**Kick-off: 200 W AC servo motor with absolute encoder**

Our machine-building customers need a small servo motor for feed and indexing axes. It runs from our 200 V class three-phase amplifier. We make small motors and drives in our own works and will build 30,000 a year.

**Performance**
- 200 W at 3000 rpm, continuously: 0.64 N m. Peak torque 1.9 N m, top speed 4500 rpm.
- Absolute position, 8192 steps a turn. Turns must still be counted with the machine off.
- Shaft load: 245 N radial, 25 mm in front of the mounting face, together with 98 N thrust towards the motor. Bearings to last 15,000 h at 3000 rpm under both.

**It must fit**
- Standard 60 mm square servo face: pilot 50 h7, 3 mm high; four M5 socket screws on a 70 mm circle, put in from behind.
- Plain shaft end 14 h6, reaching 30 mm from the mounting face.
- Two short leads: M4 ring terminals for power and earth, and a nine-way crimp plug on a 4.14 mm grid for the encoder. The amplifier supplies 5 V and a 3.6 V battery and talks over RS-422.

**Limits**
- No more than 110 mm behind the mounting face. Motors stand side by side at 70 mm pitch. Apart from the leads, nothing higher than 46 mm above the shaft's axis.
- Mass with leads: 1.1 kg at most.
- Air up to 40 °C, with the motor bolted to a metal plate. IP44, except at the shaft's passage and the leads' ends. All exposed metal of the frame earthed.

**Cost and works**
- Aim for €60 in material and labour. Piece count and machining time matter more than tooling cost.
- Our moulding tools take one slide at most.
- The assembly fixtures grip the mounting face, so the motor should build up from the rear.

---

## What the shaft asks for

The radial load acts 25 mm in front of the mounting face. With bearing centres 5.5 and 60 mm behind it, the span is 54.5 mm:

- front: 245 × 85 / 54.5 = 382 N
- rear: 245 × 30.5 / 54.5 = 137 N

The shaft end is 14 mm, so the front bearing needs a 15 mm bore. A thin 6802 would save room, but at about 2.1 kN rating it lasts under 1,000 h. A 6002 at 5.6 kN gives (5600/382)³ million turns, or 17,500 h. The rear 6000 carries 137 N radial and 98 + 45 N axial (thrust and preload), about 310 N equivalent, and lasts about as long.

Bending in the 15 mm seat is 245 × 30.5 / 331 = 23 MPa, which even tripled at the sharp shoulder is far below C45's fatigue limit of about 250 MPa.

## A core between four screw heads

The M5 heads are 8.5 mm across and sit 35 mm from the axis, so they leave a radius of 30.75 mm. That sets the core at 56 mm. The body is notched round the heads and bulges to 62 mm at its sides.

| Choice | Option | Verdict |
|---|---|---|
| Housing | Turned aluminium tube round the core | Fits, but adds a machined piece and still needs potting to carry heat out of the coils |
| | **Thermoset moulded round the wound stator** | One shot makes shell, insulation and heat path; the cost aim decides it |
| Winding | Closed core, wound by needle | Finished coil sides stand 0.6 mm apart over most of their depth, so no needle passes for the last coils |
| | **Nine separate teeth** | Each is wound in the open, then keyed and welded into a ring |
| Position | Magnet on the shaft's end | Cheaper, but must split one period a turn into 8192 |
| | **Optical disc** | Its tracks carry many periods a turn |

Plastic creeps under screw load. Four steel tubes, 5 mm outside and 3.4 mm inside, therefore run through the body round the M3 × 55 tie screws and take the clamping. They also carry earth from bracket to core and flange. At 1.9 N m each screw has to hold 16 N by friction, which about 110 N of clamping provides at a friction coefficient of 0.15. Thrust, preload and side load take up to 170 N more; an M3 of class 8.8 gives about 2 kN.

## Torque from 25.5 mm of iron

Nine teeth face six poles. Each coil has 122 turns of 0.45 mm wire, about 0.51 mm over its enamel, taking 122 × 0.51² = 31.7 mm² of its 33 mm². The coil's sloping side wastes some of the rest, so the layers must nest; a trial winding must show that all 122 turns fit. Three coils in series make a phase of 366 turns. I estimate 0.183 mWb linked per turn when warm:

- 1.5 × 3 pole pairs × 366 × 0.183 mWb × 1.41 = 0.43 N m/A
- rated 0.64 N m takes 1.5 A; peak 1.9 N m takes about 5 A, with some saturation
- 4500 rpm induces about 116 V between lines, which leaves 84 V of 200 V for the winding's own drop

There is no reducer. One neodymium ring, 24 mm outside, leaves a 0.4 mm air gap. Its poles are skewed by 20°, one cog of the nine-slot, six-pole pattern.

At 3.1 Ω a phase, the copper loses 3 × 1.5² × 3.1 = 21 W cold, about 28 W warm. The resin must carry this out, so its grade matters. In air of 40 °C I estimate 100 °C in the winding with a compound of 1 W/mK, and 128 °C with an ordinary one of 0.3; class F allows 155 °C.

## Keeping a 0.15 mm optical gap

The disc runs 0.15 mm from its slit mask, so the shaft must not shift at the rear. The rear outer ring is bonded against a shoulder in the bracket, which also takes the thrust. The front ring slides, pressed by a wave washer: 0.8 mm × 57 N/mm, or about 45 N. It has 1 mm of room behind it.

A shim under the disc's hub, picked for each motor, sets the gap. The disc is centred by camera to 0.005 mm. At 12 mm track radius that is 0.024°, about half a step. The hub's 0.01 mm play on the shaft can add as much again. A small ring magnet on the hub and two battery-fed latches, not in the model yet, are to count turns.

## Materials and processes at 30,000 a year

| Piece | Material | Process, and what it asks |
|---|---|---|
| Flange, rear bracket | aluminium A380 | Die-cast with draft; only fits and faces are turned |
| Encoder carrier | zinc | Die-cast; seat and posts turned |
| Body | bakelite, standing for a low-shrink mineral-filled polyester BMC | Moulded round the stator, then both ends turned true to the bore |
| Laminations, 459 | electrical steel M400-50A | Stamped; one shape for all teeth |
| Coil insulators | PPS-GF40 | Injection-moulded |
| Tie tubes | mild steel S235 | Sawn, ground to length |
| Shaft | steel C45 | Turned, fits ground |
| Disc hub | aluminium 6061-T6 | Turned from bar |
| Cover, cable boss, lead block, lead cap | PBT-GF30 V0 | Injection-moulded, one slide at most |
| Clamp shells, 2 | PA6 V0 | Injection-moulded, two like halves |
| Wire seal, cable bush | rubber NBR | Pressed |
| Gasket | rubber NBR | Cut from sheet |
| Shipping sleeve for the shaft | TPU, standing for soft PVC | Cut from tube |
| Winding and encoder boards | FR4 | Etched |

Bearings, magnets, disc, LED, screws, plug, terminals and warning sign are bought.

## Leads that seal and hold

Both leads leave upwards. The phases are soldered to forks on the winding board, in a pocket of the body. The earth wire ends in a ring on a stud, clamped to the rear bracket. Epoxy in the pocket anchors all four wires, and a rubber block squeezed under a welded cap seals them.

The encoder lead passes a rubber bush. A ferrule inside the cover takes its pull. Its cores form a slack loop, so the cover lifts off before the plug is pulled. The loop needs more depth than the cover's flat end allows, hence the raised centre.

A 1.5 mm gasket, squeezed to 1.15 mm, seals the cover.

## Building up from the rear

1. Flange, wave washer, rotor with front bearing, then stator.
2. Rear bearing. At 26 mm it can't pass the 24.8 mm bore, so it follows the stator.
3. Earth stud, lead block, soldering and potting.
4. Bracket and tie screws, then earth nut.
5. Carrier, shim, hub with disc, board; store the commutation zero.
6. Gasket, encoder plug, cover, then the leads' ends.

Four screws open the encoder for service. A new disc or board needs its shim picked and its zero stored again. The potted leads and bonded bearing mean that a worn motor is replaced whole.

## Check against the brief

| Target | Verdict |
|---|---|
| 200 W, 0.64 and 1.9 N m | 0.64 × 314 = 201 W by calculation; torque and heating to be tested |
| 4500 rpm | 116 of 200 V induced; the inductive drop must be worked out, then tested |
| 8192 steps, turns kept | 13-bit disc and counter magnet provided; accuracy and counting to be tested |
| Bearings 15,000 h | Met for fatigue, about 17,500 h at both; grease life when hot to be tested |
| Face, shaft and lead ends | Met: pilot 50 h7 × 3 mm, four holes on 70 mm, shaft 14 h6 × 30 mm, M4 rings, nine-way plug on 4.14 mm |
| 5 V, 3.6 V battery, RS-422 | Planned for the encoder board, whose chips aren't drawn; circuit to be designed, then tested |
| Length 110 mm | Met, 99.5 mm |
| Pitch 70 mm | Met, 62 mm wide |
| Height 46 mm | Met, 41.5 mm at the lead block |
| Mass 1.1 kg | Met, 0.99 kg with leads |
| IP44 | To be tested |
| Earthing | Path provided; resistance to be tested |
| €60 | Not costed; parts and labour must be priced before release. Served by the moulded body, cast ends and single lamination shape |
| One slide; built from the rear | Met: one slide each for cover, lead block and lead cap, none elsewhere; only the encoder plug, lead ends and the shaft's shipping sleeve go on from other sides |

Weak spots still open:

- The winding has no temperature sensor. The amplifier's overload trip must protect it, and has yet to be matched to the winding's heating.
- The bracket may reach 85 to 94 °C, close to the LED's limit of 100 °C. The LED's own heat must be added to this, and a hardier type chosen if it goes over. The bracket's open edge can also burn a hand, so a yellow hot-surface sign, 23 mm wide, is stuck on the body's top before the stator goes in. It warns but doesn't shield. Our customers must be asked whether their machines guard it; if not, the edge needs a cover.
- The tie screws' holes open in the mounting face, so they rely on sealant. If they leak in the IP44 test, they must become blind.
- Shim and disc are set motor by motor, which costs labour.

design.py (build123d, millimetres) builds the pieces and their assembly, and ends with product, the parts list, where each made piece names the folder of its shop programs. Its other words: bodies: what moves as one, the first standing still; joins: how the copies of a body hold; joints: a tree, each at 0 in the pose drawn; flexible: thin and springy; cables: drawn only; order: each copy with the way it comes from, and how far; show: about six seconds of the product at work; set: formed after fitting; part_of: the larger machine; in_place: wound, tied or threaded where it sits; yearly: how many are made in a year; spec: the ratings, loads, sizes and flows of such a product; drives: what moves each axis; tolerances: datums, sizes and fits that matter, by piece. Part 1 of 2:

FILE: design.py
"""200 W AC servo motor with a 60 mm flange and an absolute optical encoder.

The pieces on the motor's axis are built about z, which points to the rear; their y points up.
A size whose name ends in _AT is a distance behind the mounting face.
"""
import math
from functools import cache

from build123d import *


# Outline shared by body, bracket, gasket and cover
SIZE = 60
HALF = SIZE / 2
TOP_EDGE = (19.3, HALF)  # where the flat top ends
NOTCH = (20.5, 22.1)  # bottom of the corner notch, which clears the 8.5 head of an M5 socket screw
SIDE_EDGE = (HALF, 16.6)  # where the crowned side begins
CROWN = 1
NOTCH_R, EDGE_R = 4.5, 1.5
DRAFT, CAST_DRAFT, CORE_DRAFT = 0.6, 1.5, 3.5
STOCK, ROOT_R = 0.5, 0.6  # left on castings and body for turning, and the radius in cast corners

# Flange: standard 60 mm servo face, pilot 50 h7, four M5 on a 70 circle
FLANGE_T, FLANGE_R = 7, 3
PILOT_D, PILOT_H, PILOT_CHAMFER = 50, 3, 0.7
PILOT_OFF, PILOT_H7 = -0.01, (-0.025, 0)  # how far from nominal it is drawn, and its limits
MOUNT_PCD, MOUNT_D = 70, 5.8
SHAFT_HOLE_D = 16.4
FRONT_SPIGOT_D, FRONT_SPIGOT_H, SPIGOT_PLAY = 37, 2, 0.04
POCKET_R, POCKET_W, POCKET_ARC, POCKET_AT = 23, 3.6, 68, 2.5  # narrow, so that metal faces the coil ends
LEAD_IN = 0.4
TIES = [(sx * 15.5, sy * 25.5) for sx in (1, -1) for sy in (1, -1)]
TIE_D, TIE_L, TIE_HOLE_D = 3, 55, 3.4
TUBE_D = 5  # steel tubes round the tie screws carry the clamp load and the earth
DOWEL_D, DOWEL_L, DOWEL_IN, DOWEL_DRILL_D, DOWEL_PAST = 2, 6, 3.5, 1.8, 0.6  # ISO 2338 m6 in reamed holes
FRONT_DOWEL, REAR_DOWEL = (25, -14.3), (0, -24)

# Bearings 6002 and 6000: bore, outside, width, outside of the inner ring
FRONT_BEARING, REAR_BEARING = (15, 32, 9, 20.4), (10, 26, 8, 15.1)
FRONT_BEARING_AT, REAR_BEARING_AT = 1, 56
BALL_SHARE = 0.28  # a ball's diameter, as a share of outside less bore
SEAT_PLAY, SEAT_H7 = 0.02, (0, 0.025)  # the front outer ring slides in its H7 seat; the rear seat has twice this play, for adhesive
WAVE_OD, WAVE_ID, WAVE_T, WAVE_H, WAVE_FREE = 31.6, 26.4, 0.4, 1.6, 2.4  # 57 N/mm, so 45 N as fitted

# Stator: nine segments, wound one by one and keyed into a ring
CORE_AT, SHEET_T, SHEETS = 16.2, 0.5, 51
STACK = SHEETS * SHEET_T
CORE_D, BORE_D = 56, 24.8
SLOTS, TOOTH_W, OPENING = 9, 5.2, 1.6
HALF_PITCH = 180 / SLOTS
TEETH = [90 + 2 * HALF_PITCH * k for k in range(SLOTS)]
TIP_BACK, SLOT_BOTTOM, SLOT_R = 13.4, 23.6, 0.3
KEY_R, KEY_D, KEY_OUT, KEY_PLAY = 26.5, 1.2, 0.3, 0.02  # tongue and groove between the segments
PEG_R, PEG_L, PEG_W, PEG_H, PEG_PLAY = 25.8, 2.2, 1.2, 2, 0.1  # an insulator's peg in its segment
END_T, FOOT_R, WALL_T, WALL_W, WALL_H, LIP_R, LIP_H = 1, 27.2, 1.5, 15.2, 6, 12.5, 3.4
STAKE_D, STAKE_HOLE_D, STAKE_HEAD_D, STAKE_HEAD_H = 1.2, 1.4, 2, 0.5
STAKE_R = SLOT_BOTTOM + WALL_T / 2
LINER_T, COIL_PLAY, COIL_BUILD, COIL_GAP = 0.25, 0.03, 4.6, 0.6  # a coil side has 33 mm2, which its 122 turns fill to 75%
RING_BOARD_AT, RING_BOARD_T, RING_BOARD_D, RING_BOARD_BORE = CORE_AT + STACK + WALL_H, 1, 51.6, 30.4
COIL_PAD_R, COIL_PAD_ANGLE, COIL_WIRE_D = 18.2, 10, 0.5  # where the coil ends are soldered
FORK_Y, FORK_D, FORK_H, FORK_SLOT, FORK_PIN_D, FORK_HOLE_D = 21.6, 2.4, 2.6, 1.3, 1, 1.1  # terminals of the phase leads

# Body
BODY_AT, BRACKET_AT = 8.5, 54
BODY_L = BRACKET_AT - BODY_AT
BODY_BORE_D, SPIGOT_ROOM, BODY_DOWEL_D = 26.4, 0.2, 2.3
RELIEF_D, BEARING_FLOAT = 33, 1  # room behind the front bearing's outer ring
LEAD_POCKET_W, LEAD_POCKET_Y, POTTING_BELOW = 23, (18.8, 25.4), 1
SIGN_AT, SIGN_W, SIGN_T = 41, 25, 0.15  # hot-surface sign on the body's top, in front of the lead block

# Earth point: a crimped ring on a stud, between body and bracket
EARTH_STUD, EARTH_TURN, EARTH_D, EARTH_L, EARTH_NUT_H = (-17, 15.7), 33, 3, 8, 2.8
TAG_D, TAG_BEND, TAG_SET, BARREL_L = 5.5, 5, 16, 4.8
M3_FLATS, HEX_PLAY, HEX_DEPTH, BARREL_WAY = 5.5, 0.2, 3, 4

# Rotor: six poles
SHAFT_D, SHAFT_OUT = 14, 30  # standard shaft end 14 h6
SHAFT_OFF, SHAFT_H6 = -0.005, (-0.011, 0)  # how far from nominal it is drawn, and its limits
K5, FRONT_K5, REAR_K5 = 0.005, (0.001, 0.009), (0.001, 0.007)  # oversize of the bearing seats, and their limits
FRONT_SHOULDER_D, YOKE_D, COLLAR_D, COLLAR_L, REAR_SHOULDER_D = 17, 18, 19.6, 1, 12.5
STUB_D, STUB_AT, SHAFT_END_AT, STUB_PLAY = 6, 68, 76, 0.01
CENTRE_D, CENTRE_PILOT_D, CENTRE_DEPTH = 5.3, 2.5, 6
HUB_SCREW_D, HUB_SCREW_L, HUB_TAP_DEPTH, HUB_DRILL_DEPTH = 3, 8, 7.5, 10
MAGNET_OD = 24  # one ring; its poles are skewed by one cog, 20 degrees, which cancels the cogging
BOND = 0.05  # adhesive under magnets and disc
PROTECTOR_OD, PROTECTOR_L, PROTECTOR_GAP, PROTECTOR_GRIP = 15.5, 47.5, 0.6, 0.2

# Rear bracket
PLATE_T, REAR_SPIGOT_D, REAR_SPIGOT_H = 3.5, 32, 3
SEAT_AT, SEAT_D, CARRIER_PILOT_D, CARRIER_PILOT_H, BRACKET_HOLE_D = 64.5, 36, 32, 2, 22
BOSS_D = 6.5
COVER_SCREWS = [(sx * 25.5, sy * 13.5) for sx in (1, -1) for sy in (1, -1)]
CARRIER_SCREWS = [(22, 0), (-22, 0)]
SMALL_SCREW_D, SMALL_SCREW_HOLE_D = 2.5, 2.9

# Encoder
CARRIER_D, CARRIER_T, EAR_D = 47, 3.5, 7.4
RING_OD, RING_ID, RING_H = 37.2, 31.8, 14
POST_R, POST_D, POST_ANGLES, POST_SCREW_D, POST_TAP_DEPTH, POST_DRILL_DEPTH = 20.3, 5.6, (30, 150, 270), 2, 5.8, 7.5
BOARD_DOWEL_ANGLES, BOARD_DOWEL_D, BOARD_DOWEL_IN = (90, 240), 2.05, 4.5
TRACK_R, OPTICS_ANGLE = 12, 210
LUG_AT, LUG_T, LUG_W, LED_D, LED_FLANGE, LED_LEAD = 72.5, 3, 6, 3, 1, 3
LED_WAY_AT, LED_WAY_D, LED_PITCH, LED_PAD_R = 69.8, 2.6, 2.5, 21.5
DISC_AT, DISC_D, DISC_BORE, DISC_T, OPTICAL_GAP = 77.5, 30, 12, 1, 0.15
HUB_D, HUB_FLANGE_D, HUB_FLANGE_T, HUB_END_AT, HUB_SOCKET_L = 11, 16, 1.5, 82, 8.2
HUB_RECESS_D, HUB_RECESS_H = 6, 3  # sinks the screw's head, so that nothing turns behind the board, where the lead's slack lies
SHIM_D, SHIM_T = 12, 0.5  # DIN 988, chosen from 0.1 to 1 to set the optical gap
HUB_AT = STUB_AT + SHIM_T
COUNTER_OD, COUNTER_BORE, COUNTER_T = 12, 8, 3
DISC_CLEAR, COUNTER_CLEAR = 0.2, 0.15  # dry gaps in the bores of disc and magnet, into which the warm hub grows
BOARD_AT, BOARD_D, BOARD_BORE, BOARD_T, BOARD_HOLE_D = 81, 46, 14, 1.2, 2.2
MASK_T, DETECTOR_W = 0.5, 5
SOCKET_W, SOCKET_L, SOCKET_H, SOCKET_Y, SOCKET_PITCH = 13.25, 4.05, 4.25, 11.6, 1.25
PLUG_W, PLUG_L, PLUG_H, PLUG_IN, PLUG_GRIP = 10.6, 5.7, 3, 3.2, 0.04

# Gasket and cover
GASKET_T, GASKET_GAP, GASKET_W = 1.5, 1.15, 1.6
COLUMN_R, TIE_HEAD_ROOM = BOSS_D / 2 + GASKET_W, (6.3, 2.3)
COVER_AT = BRACKET_AT + PLATE_T + GASKET_GAP
RIM_L, RIM_STEP, COVER_DRAFT, COVER_WALL = 2.8, 0.4, 1.2, 2.2
COVER_END_AT, STEP_AT, STEP_CORNER = 96, 93.5, (22, 9.5)
LENGTH, DOME_D = 99.5, (44, 38)  # raised centre of the rear face
COVER_SCREW_D, COVER_SCREW_L, COVER_HOLE_D, WASHERS_H = 3, 40, 3.4, 1.5
BOSS_PEG_Y, BOSS_PEG_D, BOSS_PEG_H = 11.3, 1.6, 1.1

# Boss of the encoder lead
BOSS_AT, ENCODER_LEAD_AT, ENCODER_LEAD_D = 87.5, 89.5, 6.8
BOSS_FOOT, BOSS_TOP, BOSS_STEP_H, BOSS_H, BOSS_WALL = (17, 24.8), (15, 23.8), 1.5, 8.8, 1.5
BUSH_SEAT_D, BUSH_OD, BUSH_BORE, BUSH_L = 9.4, 9.8, 6.6, 4.8  # squeezed 20% across its wall, it fills 82% of its seat
WELD_RING_D, WELD_RING_H = 11.2, 0.8
FERRULE_D, FERRULE_L = 8.2, 3.5
CORE_WIRE_D = 0.9

# Block of the power lead
BLOCK_L, BLOCK_W, BLOCK_H, BLOCK_FOOT_H, BLOCK_SEAM_H = 9, 19, 12, 1.7, 5.3
NECK_L, NECK_W, DIMPLE_PITCH = 8, 16.4, 6.2
TEE_W, TEE_Y, TEE_PLAY = 19, (26.9, 28.1), 0.2
WIRE_D, WIRE_PITCH, SLEEVE_D = 2.4, 4, 7
WIRE_AT = RING_BOARD_AT + RING_BOARD_T + WIRE_D / 2
WIRE_Y = dict(zip("VWUE", (WIRE_PITCH * (1.5 - k) for k in range(4))))
CAP_H, CAP_W, CAP_STEP, CAP_EDGE, CAP_ROOF, TONGUE_H = BLOCK_H - BLOCK_SEAM_H, 16.4, 0.2, 0.3, 1.4, 0.8
SEAL_ROOM, SEAL_H = 5.6, CAP_H - CAP_ROOF - TONGUE_H
SEAL_L, SEAL_W, SEAL_SQUEEZE, SEAL_GRIP = 4.4, 16, 0.7, 0.2  # it fills 84% of its room
BODY_TOP = HALF - BODY_L * math.tan(math.radians(DRAFT))

# Encoder plug: 3 x 3 Mini-Universal MATE-N-LOK pattern, 4.14 grid
GRID, SILO_W, HOUSING_W = 4.14, 3.4, 14
HOUSING_FROM, HOUSING_TO, SILO_TO, RIB_W, RIB_L = 16.5, 31.6, 41.2, 15.8, 1.5
PIN_SPOTS = [(GRID * (k % 3 - 1), GRID * (k // 3 - 1)) for k in range(9)]
USED_PINS = [spot for number, spot in enumerate(PIN_SPOTS, 1) if number != 6]
SHELL_W, SHELL_L, SHELL_THIN, SHELL_THICK, SHELL_SLOPE = 18.8, 20, 5.2, 8.7, (7.7, 14.3)
SHELL_SCREW_X, SHELL_SCREW_Y, SHELL_SEAT, SHELL_GAP, M2_FLATS = 6, 3.7, 3.1, 0.05, 4
GRIP_RIBS, GRIP_RIB_W, GRIP_BITE = (2, 4.8), 1, 0.4  # ribs that bite into the jacket
TERMINAL_D, TERMINAL_HOLE, TERMINAL_T, TERMINAL_NECK, BARREL_D = 8, 4.3, 0.75, 7, 3.3  # for M4 studs
COLLAR_OD, COLLAR_STEP, COLLAR_LENGTH = (4, 4.7), (4, 5), 10  # narrow on the barrel, wide round the insulation
MARKER_OD, MARKER_L, MARKER_FROM = 3.4, 6, 21

UP = (Align.CENTER, Align.CENTER, Align.MIN)
DOWN = (Align.CENTER, Align.CENTER, Align.MAX)
tan = lambda degrees: math.tan(math.radians(degrees))
polar = lambda r, degrees: (r * math.cos(math.radians(degrees)), r * math.sin(math.radians(degrees)))


def drafted(sketch, z0, z1, angle):
    """The sketch's solid from z0 to z1, narrowing on the way by angle."""
    way = Vector(0, 0, math.copysign(1, z1 - z0))
    solids = [Solid.extrude(face.moved(Pos(0, 0, z0)), (0, 0, z1 - z0)) for face in sketch.faces()]
    return Part([s.draft([f for f in s.faces() if abs(f.normal_at().Z) < 0.1], Plane((0, 0, z0), z_dir=way), angle) for s in solids])


def cone(d, z0, z1, angle, at=(0, 0)):
    """A round of diameter d at z0, narrowing toward z1 by angle."""
    plane, h = Plane((*at, z0), x_dir=(1, 0, 0), z_dir=(0, 0, z1 - z0)), abs(z1 - z0)
    return Solid.make_cone(d / 2, d / 2 - h * tan(angle), h, plane) if angle else Solid.make_cylinder(d / 2, h, plane)


def section(points):
    """A half section (radius, z), to be revolved about z."""
    return Face(Wire.make_polygon([(r, 0, z) for r, z in points]))


def core(d, z0, z1, angle):
    """The steel that forms a cast bore, with a rounded nose."""
    pin = cone(d, z0, z1, angle)
    return pin.fillet(ROOT_R, [e for e in pin.edges() if abs(e.center().Z - z1) < 0.01])


def dowel_hole(at, top, depth):
    """A blind hole, reamed to depth and drilled a little further."""
    return cone(DOWEL_D, top, top - depth, 0, at) + cone(DOWEL_DRILL_D, top, top - depth - DOWEL_PAST, 0, at)


def roots(part, *levels):
    """The edges where bosses rise from the flat faces at these levels."""
    faces = [f for f in part.faces().filter_by(Plane.XY) if any(abs(f.center().Z - z) < 0.01 for z in levels)]
    return [edge for face in faces for wire in face.inner_wires() for edge in wire.edges()]


def rounded(w, h, r, at=(0, 0)):
    with BuildSketch() as sketch:
        with Locations(at):
            RectangleRounded(w, h, r)
    return sketch.sketch


def ring(outside, bore, length, edge=0):
    with BuildPart() as part:
        Cylinder(outside / 2, length, align=UP)
        if edge:
            chamfer(part.edges().filter_by(GeomType.CIRCLE), edge)
        Hole(bore / 2)
    return part.part


@cache
def outline(inset=0):
    """The motor's cross-section: flat top and bottom, crowned sides, four notches."""
    top = [SIDE_EDGE, NOTCH, TOP_EDGE] + [(-x, y) for x, y in (TOP_EDGE, NOTCH, SIDE_EDGE)]
    with BuildSketch() as sketch:
        with BuildLine():
            for s in (1, -1):
                Polyline([(s * x, s * y) for x, y in top])
                ThreePointArc((s * HALF, -s * SIDE_EDGE[1]), (s * (HALF + CROWN), 0), (s * HALF, s * SIDE_EDGE[1]))
        make_face()
        if inset:
            offset(amount=-inset, kind=Kind.INTERSECTION)
        corners = sketch.vertices().sort_by(lambda v: math.hypot(v.X, v.Y))
        fillet(corners[:4], NOTCH_R + inset)
        fillet([v for v in sketch.vertices() if any((v.center() - c.center()).length < 0.01 for c in corners[4:])], max(EDGE_R - inset, 0.9))
    return sketch.sketch


# ---------------------------------------------------------------- Flange, origin on the mounting face

def flange_front_profile():
    r, hole = (PILOT_D + PILOT_OFF) / 2, SHAFT_HOLE_D / 2
    return [(hole, -PILOT_H + LEAD_IN), (hole + LEAD_IN, -PILOT_H), (r - PILOT_CHAMFER, -PILOT_H), (r, -PILOT_H + PILOT_CHAMFER), (r, 0)]


def flange_rear_profile():
    r, seat, end, floor = (FRONT_SPIGOT_D - SPIGOT_PLAY) / 2, (FRONT_BEARING[1] + SEAT_PLAY) / 2, BODY_AT + FRONT_SPIGOT_H, FRONT_BEARING_AT - WAVE_H
    return [(r, BODY_AT), (r, end - LEAD_IN), (r - LEAD_IN, end), (seat + LEAD_IN, end), (seat, end - LEAD_IN), (seat, floor), (SHAFT_HOLE_D / 2, floor)]


def flange_cores():
    end, floor = BODY_AT + FRONT_SPIGOT_H + STOCK, FRONT_BEARING_AT - WAVE_H + STOCK
    return [core(FRONT_BEARING[1] - STOCK, end, floor, 3), cone(SHAFT_HOLE_D - STOCK, floor, -PILOT_H - STOCK, 6)]


@cache
def flange_casting():
    end = BODY_AT + FRONT_SPIGOT_H + STOCK
    with BuildSketch() as pocket:
        SlotArc(Edge.make_circle(POCKET_R, start_angle=-POCKET_ARC / 2, end_angle=POCKET_ARC / 2), POCKET_W)
    with BuildPart() as casting:
        add(drafted(rounded(SIZE, SIZE, FLANGE_R), -STOCK, BODY_AT + STOCK, CAST_DRAFT))
        with BuildPart(mode=Mode.SUBTRACT):  # the ears stand clear of the neck
            with Locations((0, 0, FLANGE_T)):
                Box(2 * SIZE, 2 * SIZE, FLANGE_T, align=UP)
            add(drafted(outline(-0.05), FLANGE_T, BODY_AT + STOCK, CORE_DRAFT), mode=Mode.SUBTRACT)
        add(cone(PILOT_D + 2 * STOCK + 0.2, -STOCK, -PILOT_H - STOCK, CORE_DRAFT))
        add(cone(FRONT_SPIGOT_D + 2 * STOCK + 0.2, BODY_AT + STOCK, end, CORE_DRAFT))
        fillet(roots(casting, -STOCK, BODY_AT + STOCK), ROOT_R)
        with PolarLocations(0, 4):  # pockets between four ribs
            add(drafted(pocket.sketch, BODY_AT + STOCK, POCKET_AT, CORE_DRAFT + 0.5), mode=Mode.SUBTRACT)
        fillet([e for e in casting.edges() if abs(e.center().Z - POCKET_AT) < 0.01], 1)
        add(flange_cores(), mode=Mode.SUBTRACT)
    return casting.part


def make_flange():
    with BuildPart() as flange:
        add(flange_casting())
        revolve(section(flange_front_profile() + [(SIZE, 0), (SIZE, BODY_AT)] + flange_rear_profile()), Axis.Z, mode=Mode.INTERSECT)
        with PolarLocations(MOUNT_PCD / 2, 4, 45):
            Hole(MOUNT_D / 2)
        with Locations(*TIES):
            Hole(TIE_D / 2)
        add(dowel_hole(FRONT_DOWEL, BODY_AT, DOWEL_IN), mode=Mode.SUBTRACT)  # clocks the body
    return flange.part


# ---------------------------------------------------------------- Stator; a tooth lies along +x

STAKES = [polar(STAKE_R, angle) for angle in TEETH]
FORKS = [(WIRE_Y[phase], FORK_Y) for phase in "UVW"]
COIL_IN = LINER_T + COIL_PLAY
COIL_FROM, COIL_TO = TIP_BACK + COIL_IN, SLOT_BOTTOM - COIL_IN


def beside(x, gap):
    """How far from its axis a segment may reach at x, to leave this gap to the next."""
    return x * tan(HALF_PITCH) - gap / 2 / math.cos(math.radians(HALF_PITCH))


def coil_build(x):
    return beside(x, COIL_GAP) - TOOTH_W / 2 - COIL_IN


def where_build(build):
    """The x at which a coil has grown so thick."""
    return COIL_FROM + (build - coil_build(COIL_FROM)) / tan(HALF_PITCH)


def off_tooth(at):
    """The angle from the nearest tooth to a place."""
    return (math.degrees(math.atan2(at[1], at[0])) - TEETH[0] + HALF_PITCH) % (2 * HALF_PITCH) - HALF_PITCH


def tooth_tip():
    """Half of a tooth's tip, from the bore to the tooth's flank."""
    mouth = BORE_D / 2 - 1
    return [(mouth, 0), (mouth, beside(mouth, OPENING)), (TIP_BACK, beside(TIP_BACK, OPENING)), (TIP_BACK, TOOTH_W / 2)]


@cache
def segment_outline():
    """Any segment has notches for any tie tube; a tongue on one side keys into the next segment's groove."""
    offsets = sorted(abs(off_tooth(at)) for at in TIES)
    key = Vector(KEY_R, KEY_OUT)
    with BuildSketch() as sketch:
        with BuildLine():
            Polyline(*tooth_tip(), (SLOT_BOTTOM, TOOTH_W / 2), (SLOT_BOTTOM, beside(SLOT_BOTTOM, 0)), (CORE_D, beside(CORE_D, 0)), (CORE_D, 0))
            mirror(about=Plane.XZ)
        make_face()
        Circle(CORE_D / 2, mode=Mode.INTERSECT)
        Circle(BORE_D / 2, mode=Mode.SUBTRACT)
        fillet(sketch.vertices().filter_by(lambda v: 0.1 < abs(v.Y) < WALL_W / 2 and v.X < SLOT_BOTTOM + 0.1), SLOT_R)
        for first, last in ((offsets[0], offsets[-1]), (-offsets[-1], -offsets[0])):
            SlotArc(Edge.make_circle(math.hypot(*TIES[0]), start_angle=first, end_angle=last), TUBE_D, mode=Mode.SUBTRACT)
        with Locations(key.rotate(Axis.Z, HALF_PITCH)):
            Circle((KEY_D - KEY_PLAY) / 2)
        with Locations(key.rotate(Axis.Z, -HALF_PITCH)):
            Circle(KEY_D / 2, mode=Mode.SUBTRACT)
    return sketch.sketch


def peg_outline(play=0):
    with BuildSketch() as sketch:
        with Locations((PEG_R, 0)):
            SlotOverall(PEG_L - play, PEG_W - play)
    return sketch.sketch


def make_lamination():
    with BuildPart() as lamination:
        with BuildSketch():
            add(segment_outline())
            add(peg_outline(), mode=Mode.SUBTRACT)
        extrude(amount=SHEET_T)
    return lamination.part


@cache
def make_front_insulator():
    """A bridge over the tooth's end, between a lip and a wall that keep the coil in. Origin on the core's face."""
    with BuildSketch() as lip:
        with BuildLine():
            Polyline(*tooth_tip(), (TIP_BACK, 0))
            mirror(about=Plane.XZ)
        make_face()
        Circle(LIP_R, mode=Mode.SUBTRACT)
    bridge = rounded(FOOT_R - LIP_R - 0.4, TOOTH_W, 0.2, ((FOOT_R + LIP_R + 0.4) / 2, 0))
    with BuildPart() as insulator:
        add(drafted(bridge, 0, END_T, DRAFT))
        add(drafted(lip.sketch, 0, LIP_H, DRAFT))
        add(drafted(rounded(WALL_T, WALL_W, 0.3, (STAKE_R, 0)), 0, WALL_H, DRAFT))
        add(drafted(peg_outline(PEG_PLAY), 0, -PEG_H, DRAFT))
    return insulator.part


def make_rear_insulator(staked=True):
    """The same with a pin, which is melted over the winding board."""
    head_d = STAKE_HEAD_D if staked else STAKE_D
    with BuildPart() as insulator:
        add(make_front_insulator())
        with Locations((STAKE_R, 0, WALL_H)):
            Cylinder(STAKE_D / 2, RING_BOARD_T, align=UP)
            with Locations((0, 0, RING_BOARD_T)):
                Cylinder(head_d / 2, STAKE_HEAD_H * (STAKE_HEAD_D / head_d) ** 2, align=UP)
    return insulator.part


def make_slot_liner():
    """Paper round one side of a coil, in one length that runs on past both ends of the core. Origin in the core's middle."""
    middle, width = (TIP_BACK + SLOT_BOTTOM) / 2, SLOT_BOTTOM - TIP_BACK
    with BuildPart() as liner:
        with BuildSketch():
            with Locations((middle, TOOTH_W / 2 + width / 2)):
                RectangleRounded(width, width, SLOT_R)
                Rectangle(width - 2 * LINER_T, width - 2 * LINER_T, mode=Mode.SUBTRACT)
            Polygon((0, 0), (CORE_D, 0), (CORE_D, beside(CORE_D, COIL_GAP / 2)), (0, beside(0, COIL_GAP / 2)), align=None, mode=Mode.INTERSECT)
        extrude(amount=STACK / 2 + END_T, both=True)
    return liner.part


def make_coil():
    """About z, its tooth's axis. It thickens outward as the slot widens."""
    turns = lambda build: rounded(TOOTH_W + 2 * (COIL_IN + build), STACK + 2 * (END_T + COIL_PLAY + build), build + 0.1)
    full = where_build(COIL_BUILD)
    with BuildPart() as coil:
        add(drafted(turns(COIL_BUILD), full, COIL_FROM, HALF_PITCH))
        extrude(coil.faces().sort_by(Axis.Z)[-1], amount=COIL_TO - full)
        extrude(turns(0), amount=SLOT_BOTTOM, mode=Mode.SUBTRACT)
    return coil.part


def on_tooth(angle):
    """From a coil's frame to that of the core's middle."""
    return Rot(0, 0, angle) * Location(Plane.YZ)


def make_tie_tube():
    return ring(TUBE_D, TIE_HOLE_D, BODY_L)


def make_winding_board():
    with BuildPart() as board:
        with BuildSketch():
            Circle(RING_BOARD_D / 2)
            Circle(RING_BOARD_BORE / 2, mode=Mode.SUBTRACT)
            with Locations(*STAKES):
                Circle(STAKE_HOLE_D / 2, mode=Mode.SUBTRACT)
            with Locations(*FORKS):
                Circle(FORK_HOLE_D / 2, mode=Mode.SUBTRACT)
        extrude(amount=RING_BOARD_T)
    return board.part


def make_fork_terminal():
    """A lead's conductor is laid in its slot and soldered. Origin on the board's face."""
    with BuildPart() as fork:
        Cylinder(FORK_D / 2, FORK_H, align=UP)
        Cylinder(FORK_PIN_D / 2, RING_BOARD_T, align=DOWN)
        with Locations((0, 0, (WIRE_D - FORK_SLOT) / 2)):
            Box(FORK_SLOT, FORK_D, FORK_H, align=UP, mode=Mode.SUBTRACT)
    return fork.part


def nonagon(apothem):
    with BuildSketch() as sketch:
        RegularPolygon(apothem, SLOTS, major_radius=False, rotation=TEETH[0] + HALF_PITCH)
    return sketch.sketch


@cache
def wound_stator():
    """The room that core, insulators, coils, board, terminals and tubes take in the body's mould. Origin on the body's front face."""
    # Resin also fills the gaps inside this room, between the coils and under the board
    front, rear = CORE_AT - BODY_AT, CORE_AT - BODY_AT + STACK
    board = rear + WALL_H + RING_BOARD_T
    with BuildPart() as stator:
        with BuildSketch(Plane.XY.offset(front - WALL_H)):
            add(nonagon(SLOT_BOTTOM + WALL_T))
        extrude(amount=STACK + 2 * WALL_H)
        add(cone(CORE_D, front - END_T, rear + END_T, 0))
        add(cone(RING_BOARD_D, rear, board, 0))
        coil_ends = drafted(nonagon(where_build(LIP_H - END_T - COIL_PLAY)), front - LIP_H, front - WALL_H, HALF_PITCH - 90)
        add([coil_ends, cone(RING_BOARD_BORE, rear + LIP_H, board, 0), cone(BORE_D, 0, BODY_L, 0)], mode=Mode.SUBTRACT)
        with BuildSketch(Plane.XY.offset(front - LIP_H)):  # resin closes the slot openings, up to the liners
            with PolarLocations(0, SLOTS, TEETH[0] + HALF_PITCH):
                Rectangle(SLOT_BOTTOM, OPENING, align=(Align.MIN, Align.CENTER))
            add(nonagon(TIP_BACK), mode=Mode.INTERSECT)
        extrude(amount=STACK + 2 * LIP_H, mode=Mode.SUBTRACT)
        for places, d, h in ((STAKES, STAKE_HEAD_D, STAKE_HEAD_H), (FORKS, FORK_D, FORK_H)):
            add([cone(d, board, board + h, 0, at) for at in places])
        add([cone(TUBE_D, -STOCK, BODY_L + STOCK, 0, at) for at in TIES])  # with the pins that locate the tubes
    return stator.part


# ---------------------------------------------------------------- Body, origin on its front face

POCKET_FLOOR = RING_BOARD_AT + RING_BOARD_T - BODY_AT
TAG_PLACE = Location((*EARTH_STUD, BODY_L), (0, 0, EARTH_TURN)) * Rot(180, 0, 0)
TAG_BARREL = Pos(TAG_BEND, 0, 0) * Rot(0, -TAG_SET, 0) * Pos(0, 0, BARREL_D / 2) * Location(Plane.YZ)


def body_front_profile():
    """The flange's register, and the room in which the front bearing floats"""
    r, seat, relief = FRONT_SPIGOT_D / 2, FRONT_SPIGOT_H + SPIGOT_ROOM, FRONT_BEARING_AT + FRONT_BEARING[2] + BEARING_FLOAT - BODY_AT
    return [(r + LEAD_IN, 0), (r, LEAD_IN), (r, seat), (RELIEF_D / 2, seat), (RELIEF_D / 2, relief), (BORE_D / 2, relief)]


def body_rear_profile():
    """The bracket's register"""
    r, seat = REAR_SPIGOT_D / 2, BODY_L - REAR_SPIGOT_H - SPIGOT_ROOM
    return [(r + LEAD_IN, BODY_L), (r, BODY_L - LEAD_IN), (r, seat), (BORE_D / 2, seat)]


@cache
def lead_pocket():
    """Where the leads meet their terminals, with a throat to the lead block and a way for the earth tag's barrel"""
    with BuildSketch() as pocket:
        add(rounded(LEAD_POCKET_W, LEAD_POCKET_Y[1] - LEAD_POCKET_Y[0], 2, (0, sum(LEAD_POCKET_Y) / 2)))
        with Locations((0, TEE_Y[0])):
            Rectangle(NECK_W - 0.6, 4, align=(Align.CENTER, Align.MAX))
        with Locations(Location(EARTH_STUD, EARTH_TURN) * Pos(TAG_BEND - 1.2, 0)):
            Rectangle(BARREL_L + 1.2, BARREL_WAY, align=(Align.MIN, Align.CENTER))
    return drafted(pocket.sketch, BODY_L + STOCK, POCKET_FLOOR, DRAFT)


@cache
def body_hollows():
    """What the mould forms from the front, and what from the rear"""
    lips, end, dowel = CORE_AT - LIP_H - BODY_AT, BODY_L + STOCK, DOWEL_L - DOWEL_IN + 0.5
    rear_lips = lips + STACK + 2 * LIP_H
    front_seat, rear_seat = FRONT_SPIGOT_H + SPIGOT_ROOM - STOCK, BODY_L - REAR_SPIGOT_H - SPIGOT_ROOM + STOCK
    with BuildSketch() as tee:
        with Locations((0, TEE_Y[0] - TEE_PLAY)):
            Rectangle(TEE_W + 2 * TEE_PLAY, TEE_Y[1] - TEE_Y[0] + 2 * TEE_PLAY, align=(Align.CENTER, Align.MIN))
            Rectangle(NECK_W + 2 * TEE_PLAY, 6, align=(Align.CENTER, Align.MIN))
    with BuildSketch() as stud:  # keeps the earth stud's head from turning
        with Locations(Location(EARTH_STUD, EARTH_TURN)):
            RegularPolygon((M3_FLATS + HEX_PLAY) / 2, 6, major_radius=False)
            Rectangle(TAG_BEND, BARREL_WAY - 0.6, align=(Align.MIN, Align.CENTER))
    front = [cone(BODY_BORE_D, lips, front_seat, -DRAFT), cone(FRONT_SPIGOT_D - 2 * STOCK, -STOCK, front_seat, DRAFT), cone(BODY_DOWEL_D, -STOCK, dowel, DRAFT, FRONT_DOWEL)]
    rear = [cone(BORE_D, lips, rear_lips, -DRAFT), cone(BODY_BORE_D, rear_lips, rear_seat, -DRAFT),
            cone(REAR_SPIGOT_D - 2 * STOCK, end, rear_seat, DRAFT), cone(BODY_DOWEL_D, end, BODY_L - dowel, DRAFT, REAR_DOWEL),
            drafted(tee.sketch, end, BODY_L - NECK_L - TEE_PLAY, DRAFT), lead_pocket(), drafted(stud.sketch, end, BODY_L - HEX_DEPTH, DRAFT)]
    return front, rear


@cache
def body_outside():
    """As moulded, with stock on both faces."""
    with BuildPart() as outside:
        add(drafted(outline(-STOCK * tan(DRAFT)), -STOCK, BODY_L + STOCK, DRAFT))
    return outside.part


def make_body():
    with BuildPart() as body:
        add(body_outside())
        for hollows in body_hollows():
            add(hollows, mode=Mode.SUBTRACT)
        add(wound_stator(), mode=Mode.SUBTRACT)
        revolve(section([(SIZE, 0), *body_front_profile(), *body_rear_profile()[::-1], (SIZE, BODY_L)]), Axis.Z, mode=Mode.INTERSECT)
    return body.part


def make_warning_sign():
    """A self-adhesive triangle that points to the flange; its symbol is printed. Origin in the middle of its rear edge"""
    with BuildPart() as sign:
        with BuildSketch() as triangle:
            Polygon((0, -SIGN_W / 2), (0, SIGN_W / 2), (-SIGN_W * math.cos(math.radians(30)), 0), align=None)
            fillet(triangle.vertices(), 1.5)
        extrude(amount=SIGN_T)
    return sign.part


def earth_bend():
    """The earth wire's one bend, from the lead block's foot to its tag's barrel"""
    mouth = (TAG_PLACE * TAG_BARREL * Pos(0, 0, BARREL_L)).position
    return Edge.make_tangent_arc((WIRE_Y["E"], TEE_Y[0], WIRE_AT - BODY_AT), (0, -1, 0), mouth)


def make_lead_potting():
    """It anchors the four leads and covers their joints"""
    bend, way = earth_bend(), WIRE_D / 2 + 0.05
    with BuildPart() as potting:
        add(lead_pocket())
        split(bisect_by=Plane.XY.offset(BODY_L - POTTING_BELOW), keep=Keep.BOTTOM)
        add(wound_stator(), mode=Mode.SUBTRACT)
        with Locations(*[Location((*at, WIRE_AT - BODY_AT), (-90, 0, 0)) for at in FORKS]):
            Cylinder(way, TEE_Y[0], align=UP, mode=Mode.SUBTRACT)
        with Locations(TAG_PLACE * TAG_BARREL):
            Cylinder(BARREL_D / 2, BARREL_L, align=UP, mode=Mode.SUBTRACT)
        with BuildSketch(Plane(bend @ 0, z_dir=bend % 0)):
            Circle(way)
        sweep(path=bend, mode=Mode.SUBTRACT)
    return potting.part


def make_earth_tag():
    """A ring terminal whose barrel is set away from the bracket. Origin on the face that bears on the bracket"""
    with BuildPart() as tag:
        with BuildSketch():
            Circle(TAG_D / 2)
            Rectangle(TAG_BEND, 0.85 * BARREL_D, align=(Align.MIN, Align.CENTER))
            Circle(EARTH_D / 2 + 0.1, mode=Mode.SUBTRACT)
        extrude(amount=TERMINAL_T)
        with BuildSketch(Plane(TAG_BARREL)):
            Circle(BARREL_D / 2)
            Circle(BARREL_D / 2 - TERMINAL_T, mode=Mode.SUBTRACT)
        extrude(amount=BARREL_L)
    return tag.part


# ---------------------------------------------------------------- Rotor, origin on the mounting face

def shaft_steps():
    """Diameter and rear end of each step, from the tip."""
    return [
        (SHAFT_D + SHAFT_OFF, -PILOT_H),
        (FRONT_BEARING[0] + K5, FRONT_BEARING_AT + FRONT_BEARING[2]),
        (FRONT_SHOULDER_D, CORE_AT - 1),
        (YOKE_D, CORE_AT + STACK),
        (COLLAR_D, CORE_AT + STACK + COLLAR_L),
        (REAR_SHOULDER_D, REAR_BEARING_AT),
        (REAR_BEARING[0] + K5, STUB_AT),
        (STUB_D - STUB_PLAY, SHAFT_END_AT),
    ]


def shaft_profile():
    """The shaft's outside from the tip, with a lead-in on each step that something slides over."""
    steps, points, start = shaft_steps(), [], -SHAFT_OUT
    for k, (d, end) in enumerate(steps):
        r = d / 2
        if k in (0, 1):
            points += [(r - LEAD_IN, start), (r, start + LEAD_IN)]
        else:
            points += [(r, start + (d - FRONT_SHOULDER_D) / 2 if d == YOKE_D else start)]
        points += [(r, end - LEAD_IN), (r - LEAD_IN, end)] if k in (6, 7) else [(r, end)]
        start = end
    return points


def make_shaft():
    cone_depth = (CENTRE_D - CENTRE_PILOT_D) / 2 / tan(30)
    centre = [(0, CENTRE_DEPTH), (CENTRE_PILOT_D / 2, CENTRE_DEPTH - CENTRE_PILOT_D / 2 / tan(59)), (CENTRE_PILOT_D / 2, cone_depth), (CENTRE_D / 2, 0)]
    drilled = (HUB_SCREW_D - 0.5) / 2
    tapped = [(HUB_SCREW_D / 2, 0), (HUB_SCREW_D / 2, HUB_TAP_DEPTH), (drilled, HUB_TAP_DEPTH), (drilled, HUB_DRILL_DEPTH - drilled / tan(59)), (0, HUB_DRILL_DEPTH)]
    with BuildPart() as shaft:
        revolve(section([(r, z - SHAFT_OUT) for r, z in centre] + shaft_profile() + [(r, SHAFT_END_AT - z) for r, z in tapped]), Axis.Z)
    return shaft.part


def make_magnet():
    return ring(MAGNET_OD, YOKE_D + 2 * BOND, STACK, 0.2)


def ball_track(bore, outside, width, play=0):
    """The room that a bearing's balls sweep."""
    return Solid.make_torus((bore + outside) / 4, BALL_SHARE * (outside - bore) / 2 + play, Plane.XY.offset(width / 2))


def make_inner_ring(bore, outside, width, land):
    with BuildPart() as inner:
        add(ring(land, bore, width))
        chamfer(inner.edges().filter_by(GeomType.CIRCLE).group_by(SortBy.RADIUS)[0], 0.3)
        add(ball_track(bore, outside, width, 0.03), mode=Mode.SUBTRACT)
    return inner.part


def make_outer_ring(bore, outside, width, land):
    with BuildPart() as outer:
        add(ring(outside, land + 0.5, width, 0.3))
        add(ball_track(bore, outside, width))
    return outer.part


def make_wave_washer():
    """Drawn at its free height, into flange and bearing."""
    wave = (WAVE_FREE - WAVE_T) / 2
    edge = lambda d: Edge.make_spline([(*polar(d / 2, a), wave + wave * math.cos(math.radians(3 * a))) for a in range(0, 360, 10)], periodic=True)
    with BuildPart() as washer:
        extrude(Face.make_surface_from_curves(edge(WAVE_ID), edge(WAVE_OD)), amount=WAVE_T, dir=(0, 0, 1))
    return washer.part


def make_shaft_protector():
    return ring(PROTECTOR_OD, SHAFT_D - 2 * PROTECTOR_GRIP, PROTECTOR_L)


# ---------------------------------------------------------------- Rear bracket, origin on its front face

SEAT = SEAT_AT - BRACKET_AT
BEARING_FLOOR = REAR_BEARING_AT + REAR_BEARING[2] - BRACKET_AT


def bracket_front_profile():
    r, seat, end = (REAR_SPIGOT_D - SPIGOT_PLAY) / 2, (REAR_BEARING[1] + 2 * SEAT_PLAY) / 2, -REAR_SPIGOT_H
    return [(BRACKET_HOLE_D / 2, BEARING_FLOOR), (seat, BEARING_FLOOR), (seat, end + LEAD_IN), (seat + LEAD_IN, end), (r - LEAD_IN, end), (r, end + LEAD_IN), (r, 0)]


def bracket_rear_profile():
    r, end = CARRIER_PILOT_D / 2 - 0.02, SEAT + CARRIER_PILOT_H
    return [(r, SEAT), (r, end - LEAD_IN), (r - LEAD_IN, end), (BRACKET_HOLE_D / 2, end)]


def bracket_cores():
    floor = BEARING_FLOOR - STOCK
    return [core(REAR_BEARING[1] - STOCK, -REAR_SPIGOT_H - STOCK, floor, 3), cone(BRACKET_HOLE_D - STOCK, floor, SEAT + CARRIER_PILOT_H + STOCK, 6)]


@cache
def bracket_casting():
    top, end = SEAT + STOCK, SEAT + CARRIER_PILOT_H + STOCK
    with BuildSketch() as pad:
        SlotCenterToCenter(2 * CARRIER_SCREWS[0][0], BOSS_D)
    with BuildPart() as casting:
        add(drafted(outline(HALF - BODY_TOP - 0.05), -STOCK, PLATE_T, CAST_DRAFT))
        add(cone(REAR_SPIGOT_D + 2 * STOCK + 0.2, -STOCK, -REAR_SPIGOT_H - STOCK, CORE_DRAFT))
        add(cone(SEAT_D, PLATE_T, top, 2))
        add(cone(CARRIER_PILOT_D + 2 * STOCK + 0.2, top, end, CORE_DRAFT))
        add(drafted(pad.sketch, PLATE_T, top, 2))
        add([cone(BOSS_D, PLATE_T, top, 2, at) for at in COVER_SCREWS])
        fillet(roots(casting, -STOCK, PLATE_T), ROOT_R)
        add(bracket_cores(), mode=Mode.SUBTRACT)
    return casting.part


def make_rear_bracket():
    with BuildPart() as bracket:
        add(bracket_casting())
        revolve(section(bracket_front_profile() + [(SIZE, 0), (SIZE, SEAT)] + bracket_rear_profile()), Axis.Z, mode=Mode.INTERSECT)
        for places, d in (([*TIES, EARTH_STUD], TIE_HOLE_D), (COVER_SCREWS, COVER_SCREW_D), (CARRIER_SCREWS, SMALL_SCREW_D), ([REAR_DOWEL], DOWEL_D)):
            with Locations(*places):
                Hole(d / 2)
    return bracket.part


# ---------------------------------------------------------------- Encoder

POSTS = [polar(POST_R, angle) for angle in POST_ANGLES]
BOARD_DOWELS = [polar(POST_R, angle) for angle in BOARD_DOWEL_ANGLES]
POST_H, LUG = BOARD_AT - SEAT_AT, LUG_AT - SEAT_AT


def carrier_core():
    return cone(CARRIER_PILOT_D - STOCK, -STOCK, LUG, 3)


@cache
def carrier_casting():
    """A ring round the disc, with two ears, posts for three screws and two dowels, and a lug for the LED. Origin on its seat."""
    with BuildSketch() as base:
        Circle(CARRIER_D / 2)
        with Locations(*CARRIER_SCREWS):
            Circle(EAR_D / 2)
        fillet(base.vertices().filter_by(lambda v: abs(v.Y) > 1), 2)
    with BuildSketch() as lug:
        with Locations(Rot(0, 0, OPTICS_ANGLE) * Pos(TRACK_R + 1, 0)):
            SlotCenterToCenter(2, LUG_W)
            Rectangle(4, LUG_W, align=(Align.MIN, Align.CENTER))
    with BuildPart() as casting:
        add(drafted(base.sketch, -STOCK, CARRIER_T, CORE_DRAFT))
        add(cone(RING_OD, CARRIER_T, RING_H, CAST_DRAFT))
        add([cone(POST_D, CARRIER_T, POST_H + STOCK, CAST_DRAFT, at) for at in POSTS + BOARD_DOWELS])
        add(carrier_core(), mode=Mode.SUBTRACT)
        add(cone(RING_ID, LUG, RING_H, -3), mode=Mode.SUBTRACT)
        add(drafted(lug.sketch, LUG, LUG + LUG_T, CORE_DRAFT))
    return casting.part


def make_encoder_carrier():
    r, depth = CARRIER_PILOT_D / 2, CARRIER_PILOT_H + 0.5
    with BuildPart() as carrier:
        add(carrier_casting())
        revolve(section([(0, depth), (r, depth), (r, LEAD_IN), (r + LEAD_IN, 0), (SIZE, 0), (SIZE, POST_H), (0, POST_H)]), Axis.Z, mode=Mode.INTERSECT)
        with Locations(*CARRIER_SCREWS):
            Hole(SMALL_SCREW_HOLE_D / 2)
        with Locations(polar(TRACK_R, OPTICS_ANGLE)):
            Hole(LED_D / 2 + 0.025)
        with Locations(*[(*at, POST_H) for at in POSTS]):
            Cylinder(POST_SCREW_D / 2, POST_TAP_DEPTH, align=DOWN, mode=Mode.SUBTRACT)
            Cylinder(POST_SCREW_D / 2 - 0.2, POST_DRILL_DEPTH - 0.5, align=DOWN, mode=Mode.SUBTRACT)
        add([dowel_hole(at, POST_H, BOARD_DOWEL_IN) for at in BOARD_DOWELS], mode=Mode.SUBTRACT)
        with Locations(Pos(0, 0, LED_WAY_AT - SEAT_AT) * on_tooth(OPTICS_ANGLE)):  # way for the LED's wires
            Cylinder(LED_WAY_D / 2, CARRIER_D, align=UP, mode=Mode.SUBTRACT)
    return carrier.part


def hub_profile():
    """The hub's outside. Origin on the face that bears on the shim."""
    disc, end, edge = DISC_AT - BOND - HUB_AT, HUB_END_AT - HUB_AT, 0.3
    shoulder = end - COUNTER_T - BOND
    body, flange, pilot, seat = HUB_D / 2, HUB_FLANGE_D / 2, DISC_BORE / 2 - DISC_CLEAR, COUNTER_BORE / 2 - COUNTER_CLEAR
    return [(body - edge, 0), (body, edge), (body, disc - HUB_FLANGE_T), (flange, disc - HUB_FLANGE_T), (flange, disc), (pilot, disc),
            (pilot, shoulder - edge), (pilot - edge, shoulder), (seat, shoulder), (seat, end - edge), (seat - edge, end)]


def make_disc_hub():
    hole, bore = TIE_HOLE_D / 2, STUB_D / 2
    with BuildPart() as hub:
        revolve(section(hub_profile() + [(hole, HUB_END_AT - HUB_AT), (hole, HUB_SOCKET_L + (bore - hole) / tan(59)), (bore, HUB_SOCKET_L), (bore, 0.3), (bore + 0.3, 0)]), Axis.Z)
        with Locations((0, 0, HUB_END_AT - HUB_AT)):
            Hole(HUB_RECESS_D / 2, HUB_RECESS_H)
    return hub.part


def make_led():
    with BuildPart() as led:
        Cylinder(1.9, LED_FLANGE, align=UP)
        Cylinder(LED_D / 2, 3.7, align=UP)
        with Locations((0, 0, 3.7)):
            Sphere(LED_D / 2)
        with GridLocations(0, LED_PITCH, 1, 2):
            Box(0.5, 0.5, LED_LEAD, align=DOWN)
    return led.part


def block(length, width, height):
    with BuildPart() as part:
        Box(length, width, height, align=UP)
    return part.part


def make_encoder_board():
    with BuildPart() as board:
        with BuildSketch():
            Circle(BOARD_D / 2)
            Circle(BOARD_BORE / 2, mode=Mode.SUBTRACT)
            with Locations(*POSTS):
                Circle(BOARD_HOLE_D / 2, mode=Mode.SUBTRACT)
            with Locations(*BOARD_DOWELS):
                Circle(BOARD_DOWEL_D / 2, mode=Mode.SUBTRACT)
        extrude(amount=BOARD_T)
    return board.part


def plug_section(grip=0):
    """The eight-way plug with its key, about the socket's middle height."""
    with BuildSketch() as sketch:
        Rectangle(PLUG_W + grip, PLUG_H - 0.6 + grip)
        Rectangle(PLUG_W / 3, PLUG_H / 2, align=(Align.CENTER, Align.MIN))
    return sketch.sketch


def make_board_socket():
    """JST GH, eight ways, side entry. The mouth opens to +z; y rises from the board."""
    with BuildPart() as socket:
        Box(SOCKET_W, SOCKET_H, SOCKET_L, align=DOWN)
        extrude(plug_section(), amount=-PLUG_IN, mode=Mode.SUBTRACT)
    return socket.part


def make_board_plug():
    with BuildPart() as plug:
        extrude(plug_section(PLUG_GRIP), amount=PLUG_L)
        with Locations((0, 0, PLUG_L)), GridLocations(SOCKET_PITCH, 0, len(USED_PINS), 1):
            Cylinder(CORE_WIRE_D / 2 + 0.05, 2, align=DOWN, mode=Mode.SUBTRACT)
    return plug.part


# ---------------------------------------------------------------- Gasket and cover, origin on the cover's rim

COVER_END, COVER_STEP = COVER_END_AT - COVER_AT, STEP_AT - COVER_AT
cover_top = lambda at: HALF - RIM_STEP - (at - COVER_AT - RIM_L) * tan(COVER_DRAFT)
BOSS_PLACE = Location((0, cover_top(BOSS_AT), BOSS_AT - COVER_AT), (COVER_DRAFT, 0, 0)) * Location(Plane((0, 0, 0), (0, 0, 1), (0, 1, 0)))
LEAD_SPOT = (ENCODER_LEAD_AT - BOSS_AT, 0)


def corners(x, y, radius):
    """The four side corners, from x and y outward."""
    with BuildSketch() as sketch:
        with GridLocations(2 * x + HALF, 2 * y + HALF, 2, 2):
            RectangleRounded(HALF, HALF, radius)
    return sketch.sketch


def cover_inside(inset):
    """What the wall and the four screw columns leave free. The columns stand on the gasket, so the screws lie outside the sealed room."""
    with BuildSketch() as sketch:
        add(outline(inset))
        with Locations(*COVER_SCREWS):
            Circle(COLUMN_R, mode=Mode.SUBTRACT)
        fillet(sketch.vertices().filter_by(lambda v: any(math.dist((v.X, v.Y), at) < COLUMN_R + 0.01 for at in COVER_SCREWS)), 1.2)
    return sketch.sketch


def make_gasket():
    """Its four eyes locate it on the bracket's bosses"""
    with BuildPart() as gasket:
        with BuildSketch():
            add(outline())
            add(cover_inside(GASKET_W), mode=Mode.SUBTRACT)
            with Locations(*COVER_SCREWS):
                Circle(BOSS_D / 2, mode=Mode.SUBTRACT)
        extrude(amount=GASKET_T)
    return gasket.part

@cache
def cover_room():
    ceiling = COVER_END - COVER_WALL
    with BuildPart() as room:
        add(drafted(cover_inside(RIM_STEP + COVER_WALL), 0, ceiling, COVER_DRAFT))
        add([cone(TIE_HEAD_ROOM[0], 0, TIE_HEAD_ROOM[1], 2, at) for at in TIES])
        add([cone(BOSS_D + 0.4, 0, SEAT_AT - COVER_AT, 2, at) for at in COVER_SCREWS])  # the bosses stop the gasket's squeeze at 23%
        add(Solid.make_cone(DOME_D[0] / 2 - 1, DOME_D[1] / 2 - 1, LENGTH - COVER_END_AT, Plane.XY.offset(ceiling)))
    return room.part


def weld_ring(top):
    """The ring round the lead by which the boss is welded into the cover, in the boss's frame"""
    return cone(WELD_RING_D + 2 * top * tan(2), top, -WELD_RING_H, 2, LEAD_SPOT) - cone(BUSH_SEAT_D, 0, -WELD_RING_H, -2, LEAD_SPOT)


def cover_ports():
    """The lead's hole, the groove for the boss's ring, and blind holes for its pegs"""
    pegs = [cone(BOSS_PEG_D + 0.3, 1, -BOSS_PEG_H - 0.2, 2, (0, s * BOSS_PEG_Y)) for s in (1, -1)]
    return [BOSS_PLACE * shape for shape in (cone(ENCODER_LEAD_D + 0.5, 1, -COVER_WALL - 0.6, 2, LEAD_SPOT), weld_ring(1), *pegs)]


def cover_screw_holes():
    seat = SEAT_AT - COVER_AT
    return [[cone(COVER_HOLE_D, (seat + COVER_STEP) / 2, end, -DRAFT, at) for at in COVER_SCREWS] for end in (seat, COVER_STEP)]


@cache
def cover_outside():
    with BuildPart() as outside:
        add(drafted(outline(), 0, RIM_L, DRAFT))
        add(drafted(outline(RIM_STEP), RIM_L, COVER_END, COVER_DRAFT))
        fillet(outside.faces().sort_by(Axis.Z)[-1].edges(), 0.4)
        add(drafted(corners(*STEP_CORNER, 3), COVER_STEP, COVER_END + 1, -CORE_DRAFT), mode=Mode.SUBTRACT)
        add(Solid.make_cone(DOME_D[0] / 2, DOME_D[1] / 2, LENGTH - COVER_END_AT, Plane.XY.offset(COVER_END)))
    return outside.part


def make_encoder_cover():
    with BuildPart() as cover:
        add(cover_outside())
        add(cover_room(), mode=Mode.SUBTRACT)
        add(cover_ports(), mode=Mode.SUBTRACT)
        for holes in cover_screw_holes():
            add(holes, mode=Mode.SUBTRACT)
    return cover.part


# ---------------------------------------------------------------- Outlets; x points to the rear and z up

BUSH_H = BOSS_H - BOSS_WALL
JACKET_END = -COVER_WALL - RIM_L * tan(COVER_DRAFT) - FERRULE_L  # a ferrule on the jacket bears on the inside of the cover


def boss_hollows():
    """The seat of the bush, the lead's hole, and a pocket round them"""
    with BuildSketch() as pocket:
        with Locations((0.3, 0)):
            Rectangle(BOSS_FOOT[0] - 5, BOSS_FOOT[1] - 4.6)
        with Locations((LEAD_SPOT[0] + BUSH_SEAT_D / 2, 0)):
            SlotCenterToCenter(BUSH_SEAT_D, BUSH_SEAT_D + 2.6, mode=Mode.SUBTRACT)
        fillet(pocket.vertices().filter_by(lambda v: v.X > 5 or v.X < -5), 0.8)
    return [drafted(pocket.sketch, 0, BUSH_H, 1), cone(BUSH_SEAT_D, 0, BUSH_H, 1, LEAD_SPOT), cone(ENCODER_LEAD_D + 0.4, BUSH_H, BOSS_H, 2, LEAD_SPOT)]


def make_cable_boss():
    """Origin in the middle of its foot."""
    lean = (BOSS_FOOT[0] - BOSS_TOP[0]) / 2 - 0.45  # the front slopes, the rear stands upright
    low, high = rounded(BOSS_FOOT[0] - 0.6, BOSS_FOOT[1] - 0.6, 1.2), rounded(*BOSS_TOP, 1.2, (lean, 0))
    with BuildPart() as boss:
        loft([low.face().moved(Pos(0, 0, BOSS_STEP_H)), high.face().moved(Pos(0, 0, BOSS_H))], ruled=True)
        fillet(boss.faces().sort_by(Axis.Z)[-1].edges(), 0.6)
        add(drafted(rounded(*BOSS_FOOT, 1.5), 0, BOSS_STEP_H, 2))
        add([cone(BOSS_PEG_D, 0, -BOSS_PEG_H, 2, (0, s * BOSS_PEG_Y)) for s in (1, -1)])
        add(weld_ring(0))
        add(boss_hollows(), mode=Mode.SUBTRACT)
    return boss.part


def make_cable_bush():
    """Squeezed between its seat and the jacket, it seals on both and puts no load on the boss's weld"""
    with BuildPart() as bush:
        add(cone(BUSH_OD, 0, BUSH_L, 1))
        chamfer(bush.faces().sort_by(Axis.Z)[-1].edges(), LEAD_IN)
        Hole(BUSH_BORE / 2)
    return bush.part


SEAL_SPOT = (WIRE_AT - BRACKET_AT, 0)


def wire_holes(z0, z1):
    return [cone(WIRE_D + 0.5, z0, z1, DRAFT, (SEAL_SPOT[0], y)) for y in WIRE_Y.values()]


def block_holes():
    return wire_holes(BLOCK_SEAM_H + TONGUE_H, TEE_Y[0] - BODY_TOP)


def cap_room():
    """The channel between the block's cheeks, less the tongue that locates the cap and presses the seal."""
    channel = drafted(Face.make_rect(4 * BLOCK_L, CAP_W), BLOCK_H, BLOCK_SEAM_H, DRAFT)
    return channel - drafted(Face.make_rect(SEAL_ROOM - 0.1, BLOCK_W).moved(Pos(SEAL_SPOT)), BLOCK_SEAM_H, BLOCK_SEAM_H + TONGUE_H, 1)


def make_lead_block():
    """A T-foot and a plate, with two cheeks for the cap. Origin on the body's top, at the rear face."""
    side = Plane((0, 0, 0), (0, 1, 0), (1, 0, 0))
    bar = lambda w, z0, z1, length: side * drafted(Face.make_rect(w, z1 - z0).moved(Pos(0, (z0 + z1) / 2)), 0, -length, DRAFT)
    with BuildPart() as lead_block:
        add(side * drafted(rounded(BLOCK_W, BLOCK_H - BLOCK_FOOT_H, 0.4, (0, (BLOCK_H + BLOCK_FOOT_H) / 2)), 0, -BLOCK_L, DRAFT))
        add(bar(NECK_W, TEE_Y[0] - BODY_TOP + 0.3, BLOCK_SEAM_H - 1, NECK_L))
        add(bar(TEE_W, TEE_Y[0] - BODY_TOP, TEE_Y[1] - BODY_TOP, NECK_L))
        add([cap_room(), *block_holes()], mode=Mode.SUBTRACT)
    return lead_block.part


def cap_hollows():
    """Room for the wire seal, open to the cheeks, under a roof with four holes"""
    return [drafted(Face.make_rect(SEAL_ROOM, BLOCK_W).moved(Pos(SEAL_SPOT)), 0, CAP_H - CAP_ROOF, DRAFT), *wire_holes(CAP_H - CAP_ROOF, CAP_H)]


def cap_dimples():
    with BuildPart() as dimples:
        with BuildSketch(Plane.YZ.offset(-BLOCK_L)), GridLocations(DIMPLE_PITCH, 0, 3, 1):
            with Locations((0, CAP_H - 1.9)):
                Circle(0.65)
            with Locations((0, 1.7)):
                SlotOverall(2.8, 1)
        extrude(amount=0.8)
    return dimples.part


def make_lead_cap():
    """Origin on the seam, at the rear face."""
    length = BLOCK_L - CAP_STEP
    with BuildPart() as cap:
        add(drafted(rounded(length, CAP_W, 2 * CAP_EDGE, (-length / 2, 0)), CAP_H, 0, DRAFT))
        fillet(cap.faces().sort_by(Axis.Z)[-1].edges(), CAP_EDGE)
        add(cap_hollows(), mode=Mode.SUBTRACT)
        add(cap_dimples(), mode=Mode.SUBTRACT)
    return cap.part


def make_wire_seal():
    """Squeezed between block and cap, it closes on the four wires"""
    with BuildPart() as seal:
        add(drafted(rounded(SEAL_L, SEAL_W, 0.9), 0, SEAL_H + SEAL_SQUEEZE, DRAFT))
        with Locations(*[(0, y) for y in WIRE_Y.values()]):
            Hole((WIRE_D - SEAL_GRIP) / 2)
    return seal.part


# ---------------------------------------------------------------- Lead ends; y points from the lead to the plug's tip

def shell_wedge(width, y0, y1, thin, thick, shift):
    """Thin round the lead and thick round the plug, with a slope between."""
    profile = [(-1, 0), (2 * SHELL_L, 0), (2 * SHELL_L, thick), (SHELL_SLOPE[1] + shift, thick), (SHELL_SLOPE[0] + shift, thin), (-1, thin)]
    prism = Solid.extrude(Face(Wire.make_polygon([(-SHELL_W, y, z) for y, z in profile])), (2 * SHELL_W, 0, 0))
    return prism & drafted(rounded(width, y1 - y0, 0.4, (0, (y0 + y1) / 2)), 0, SHELL_THICK + 1, 1)
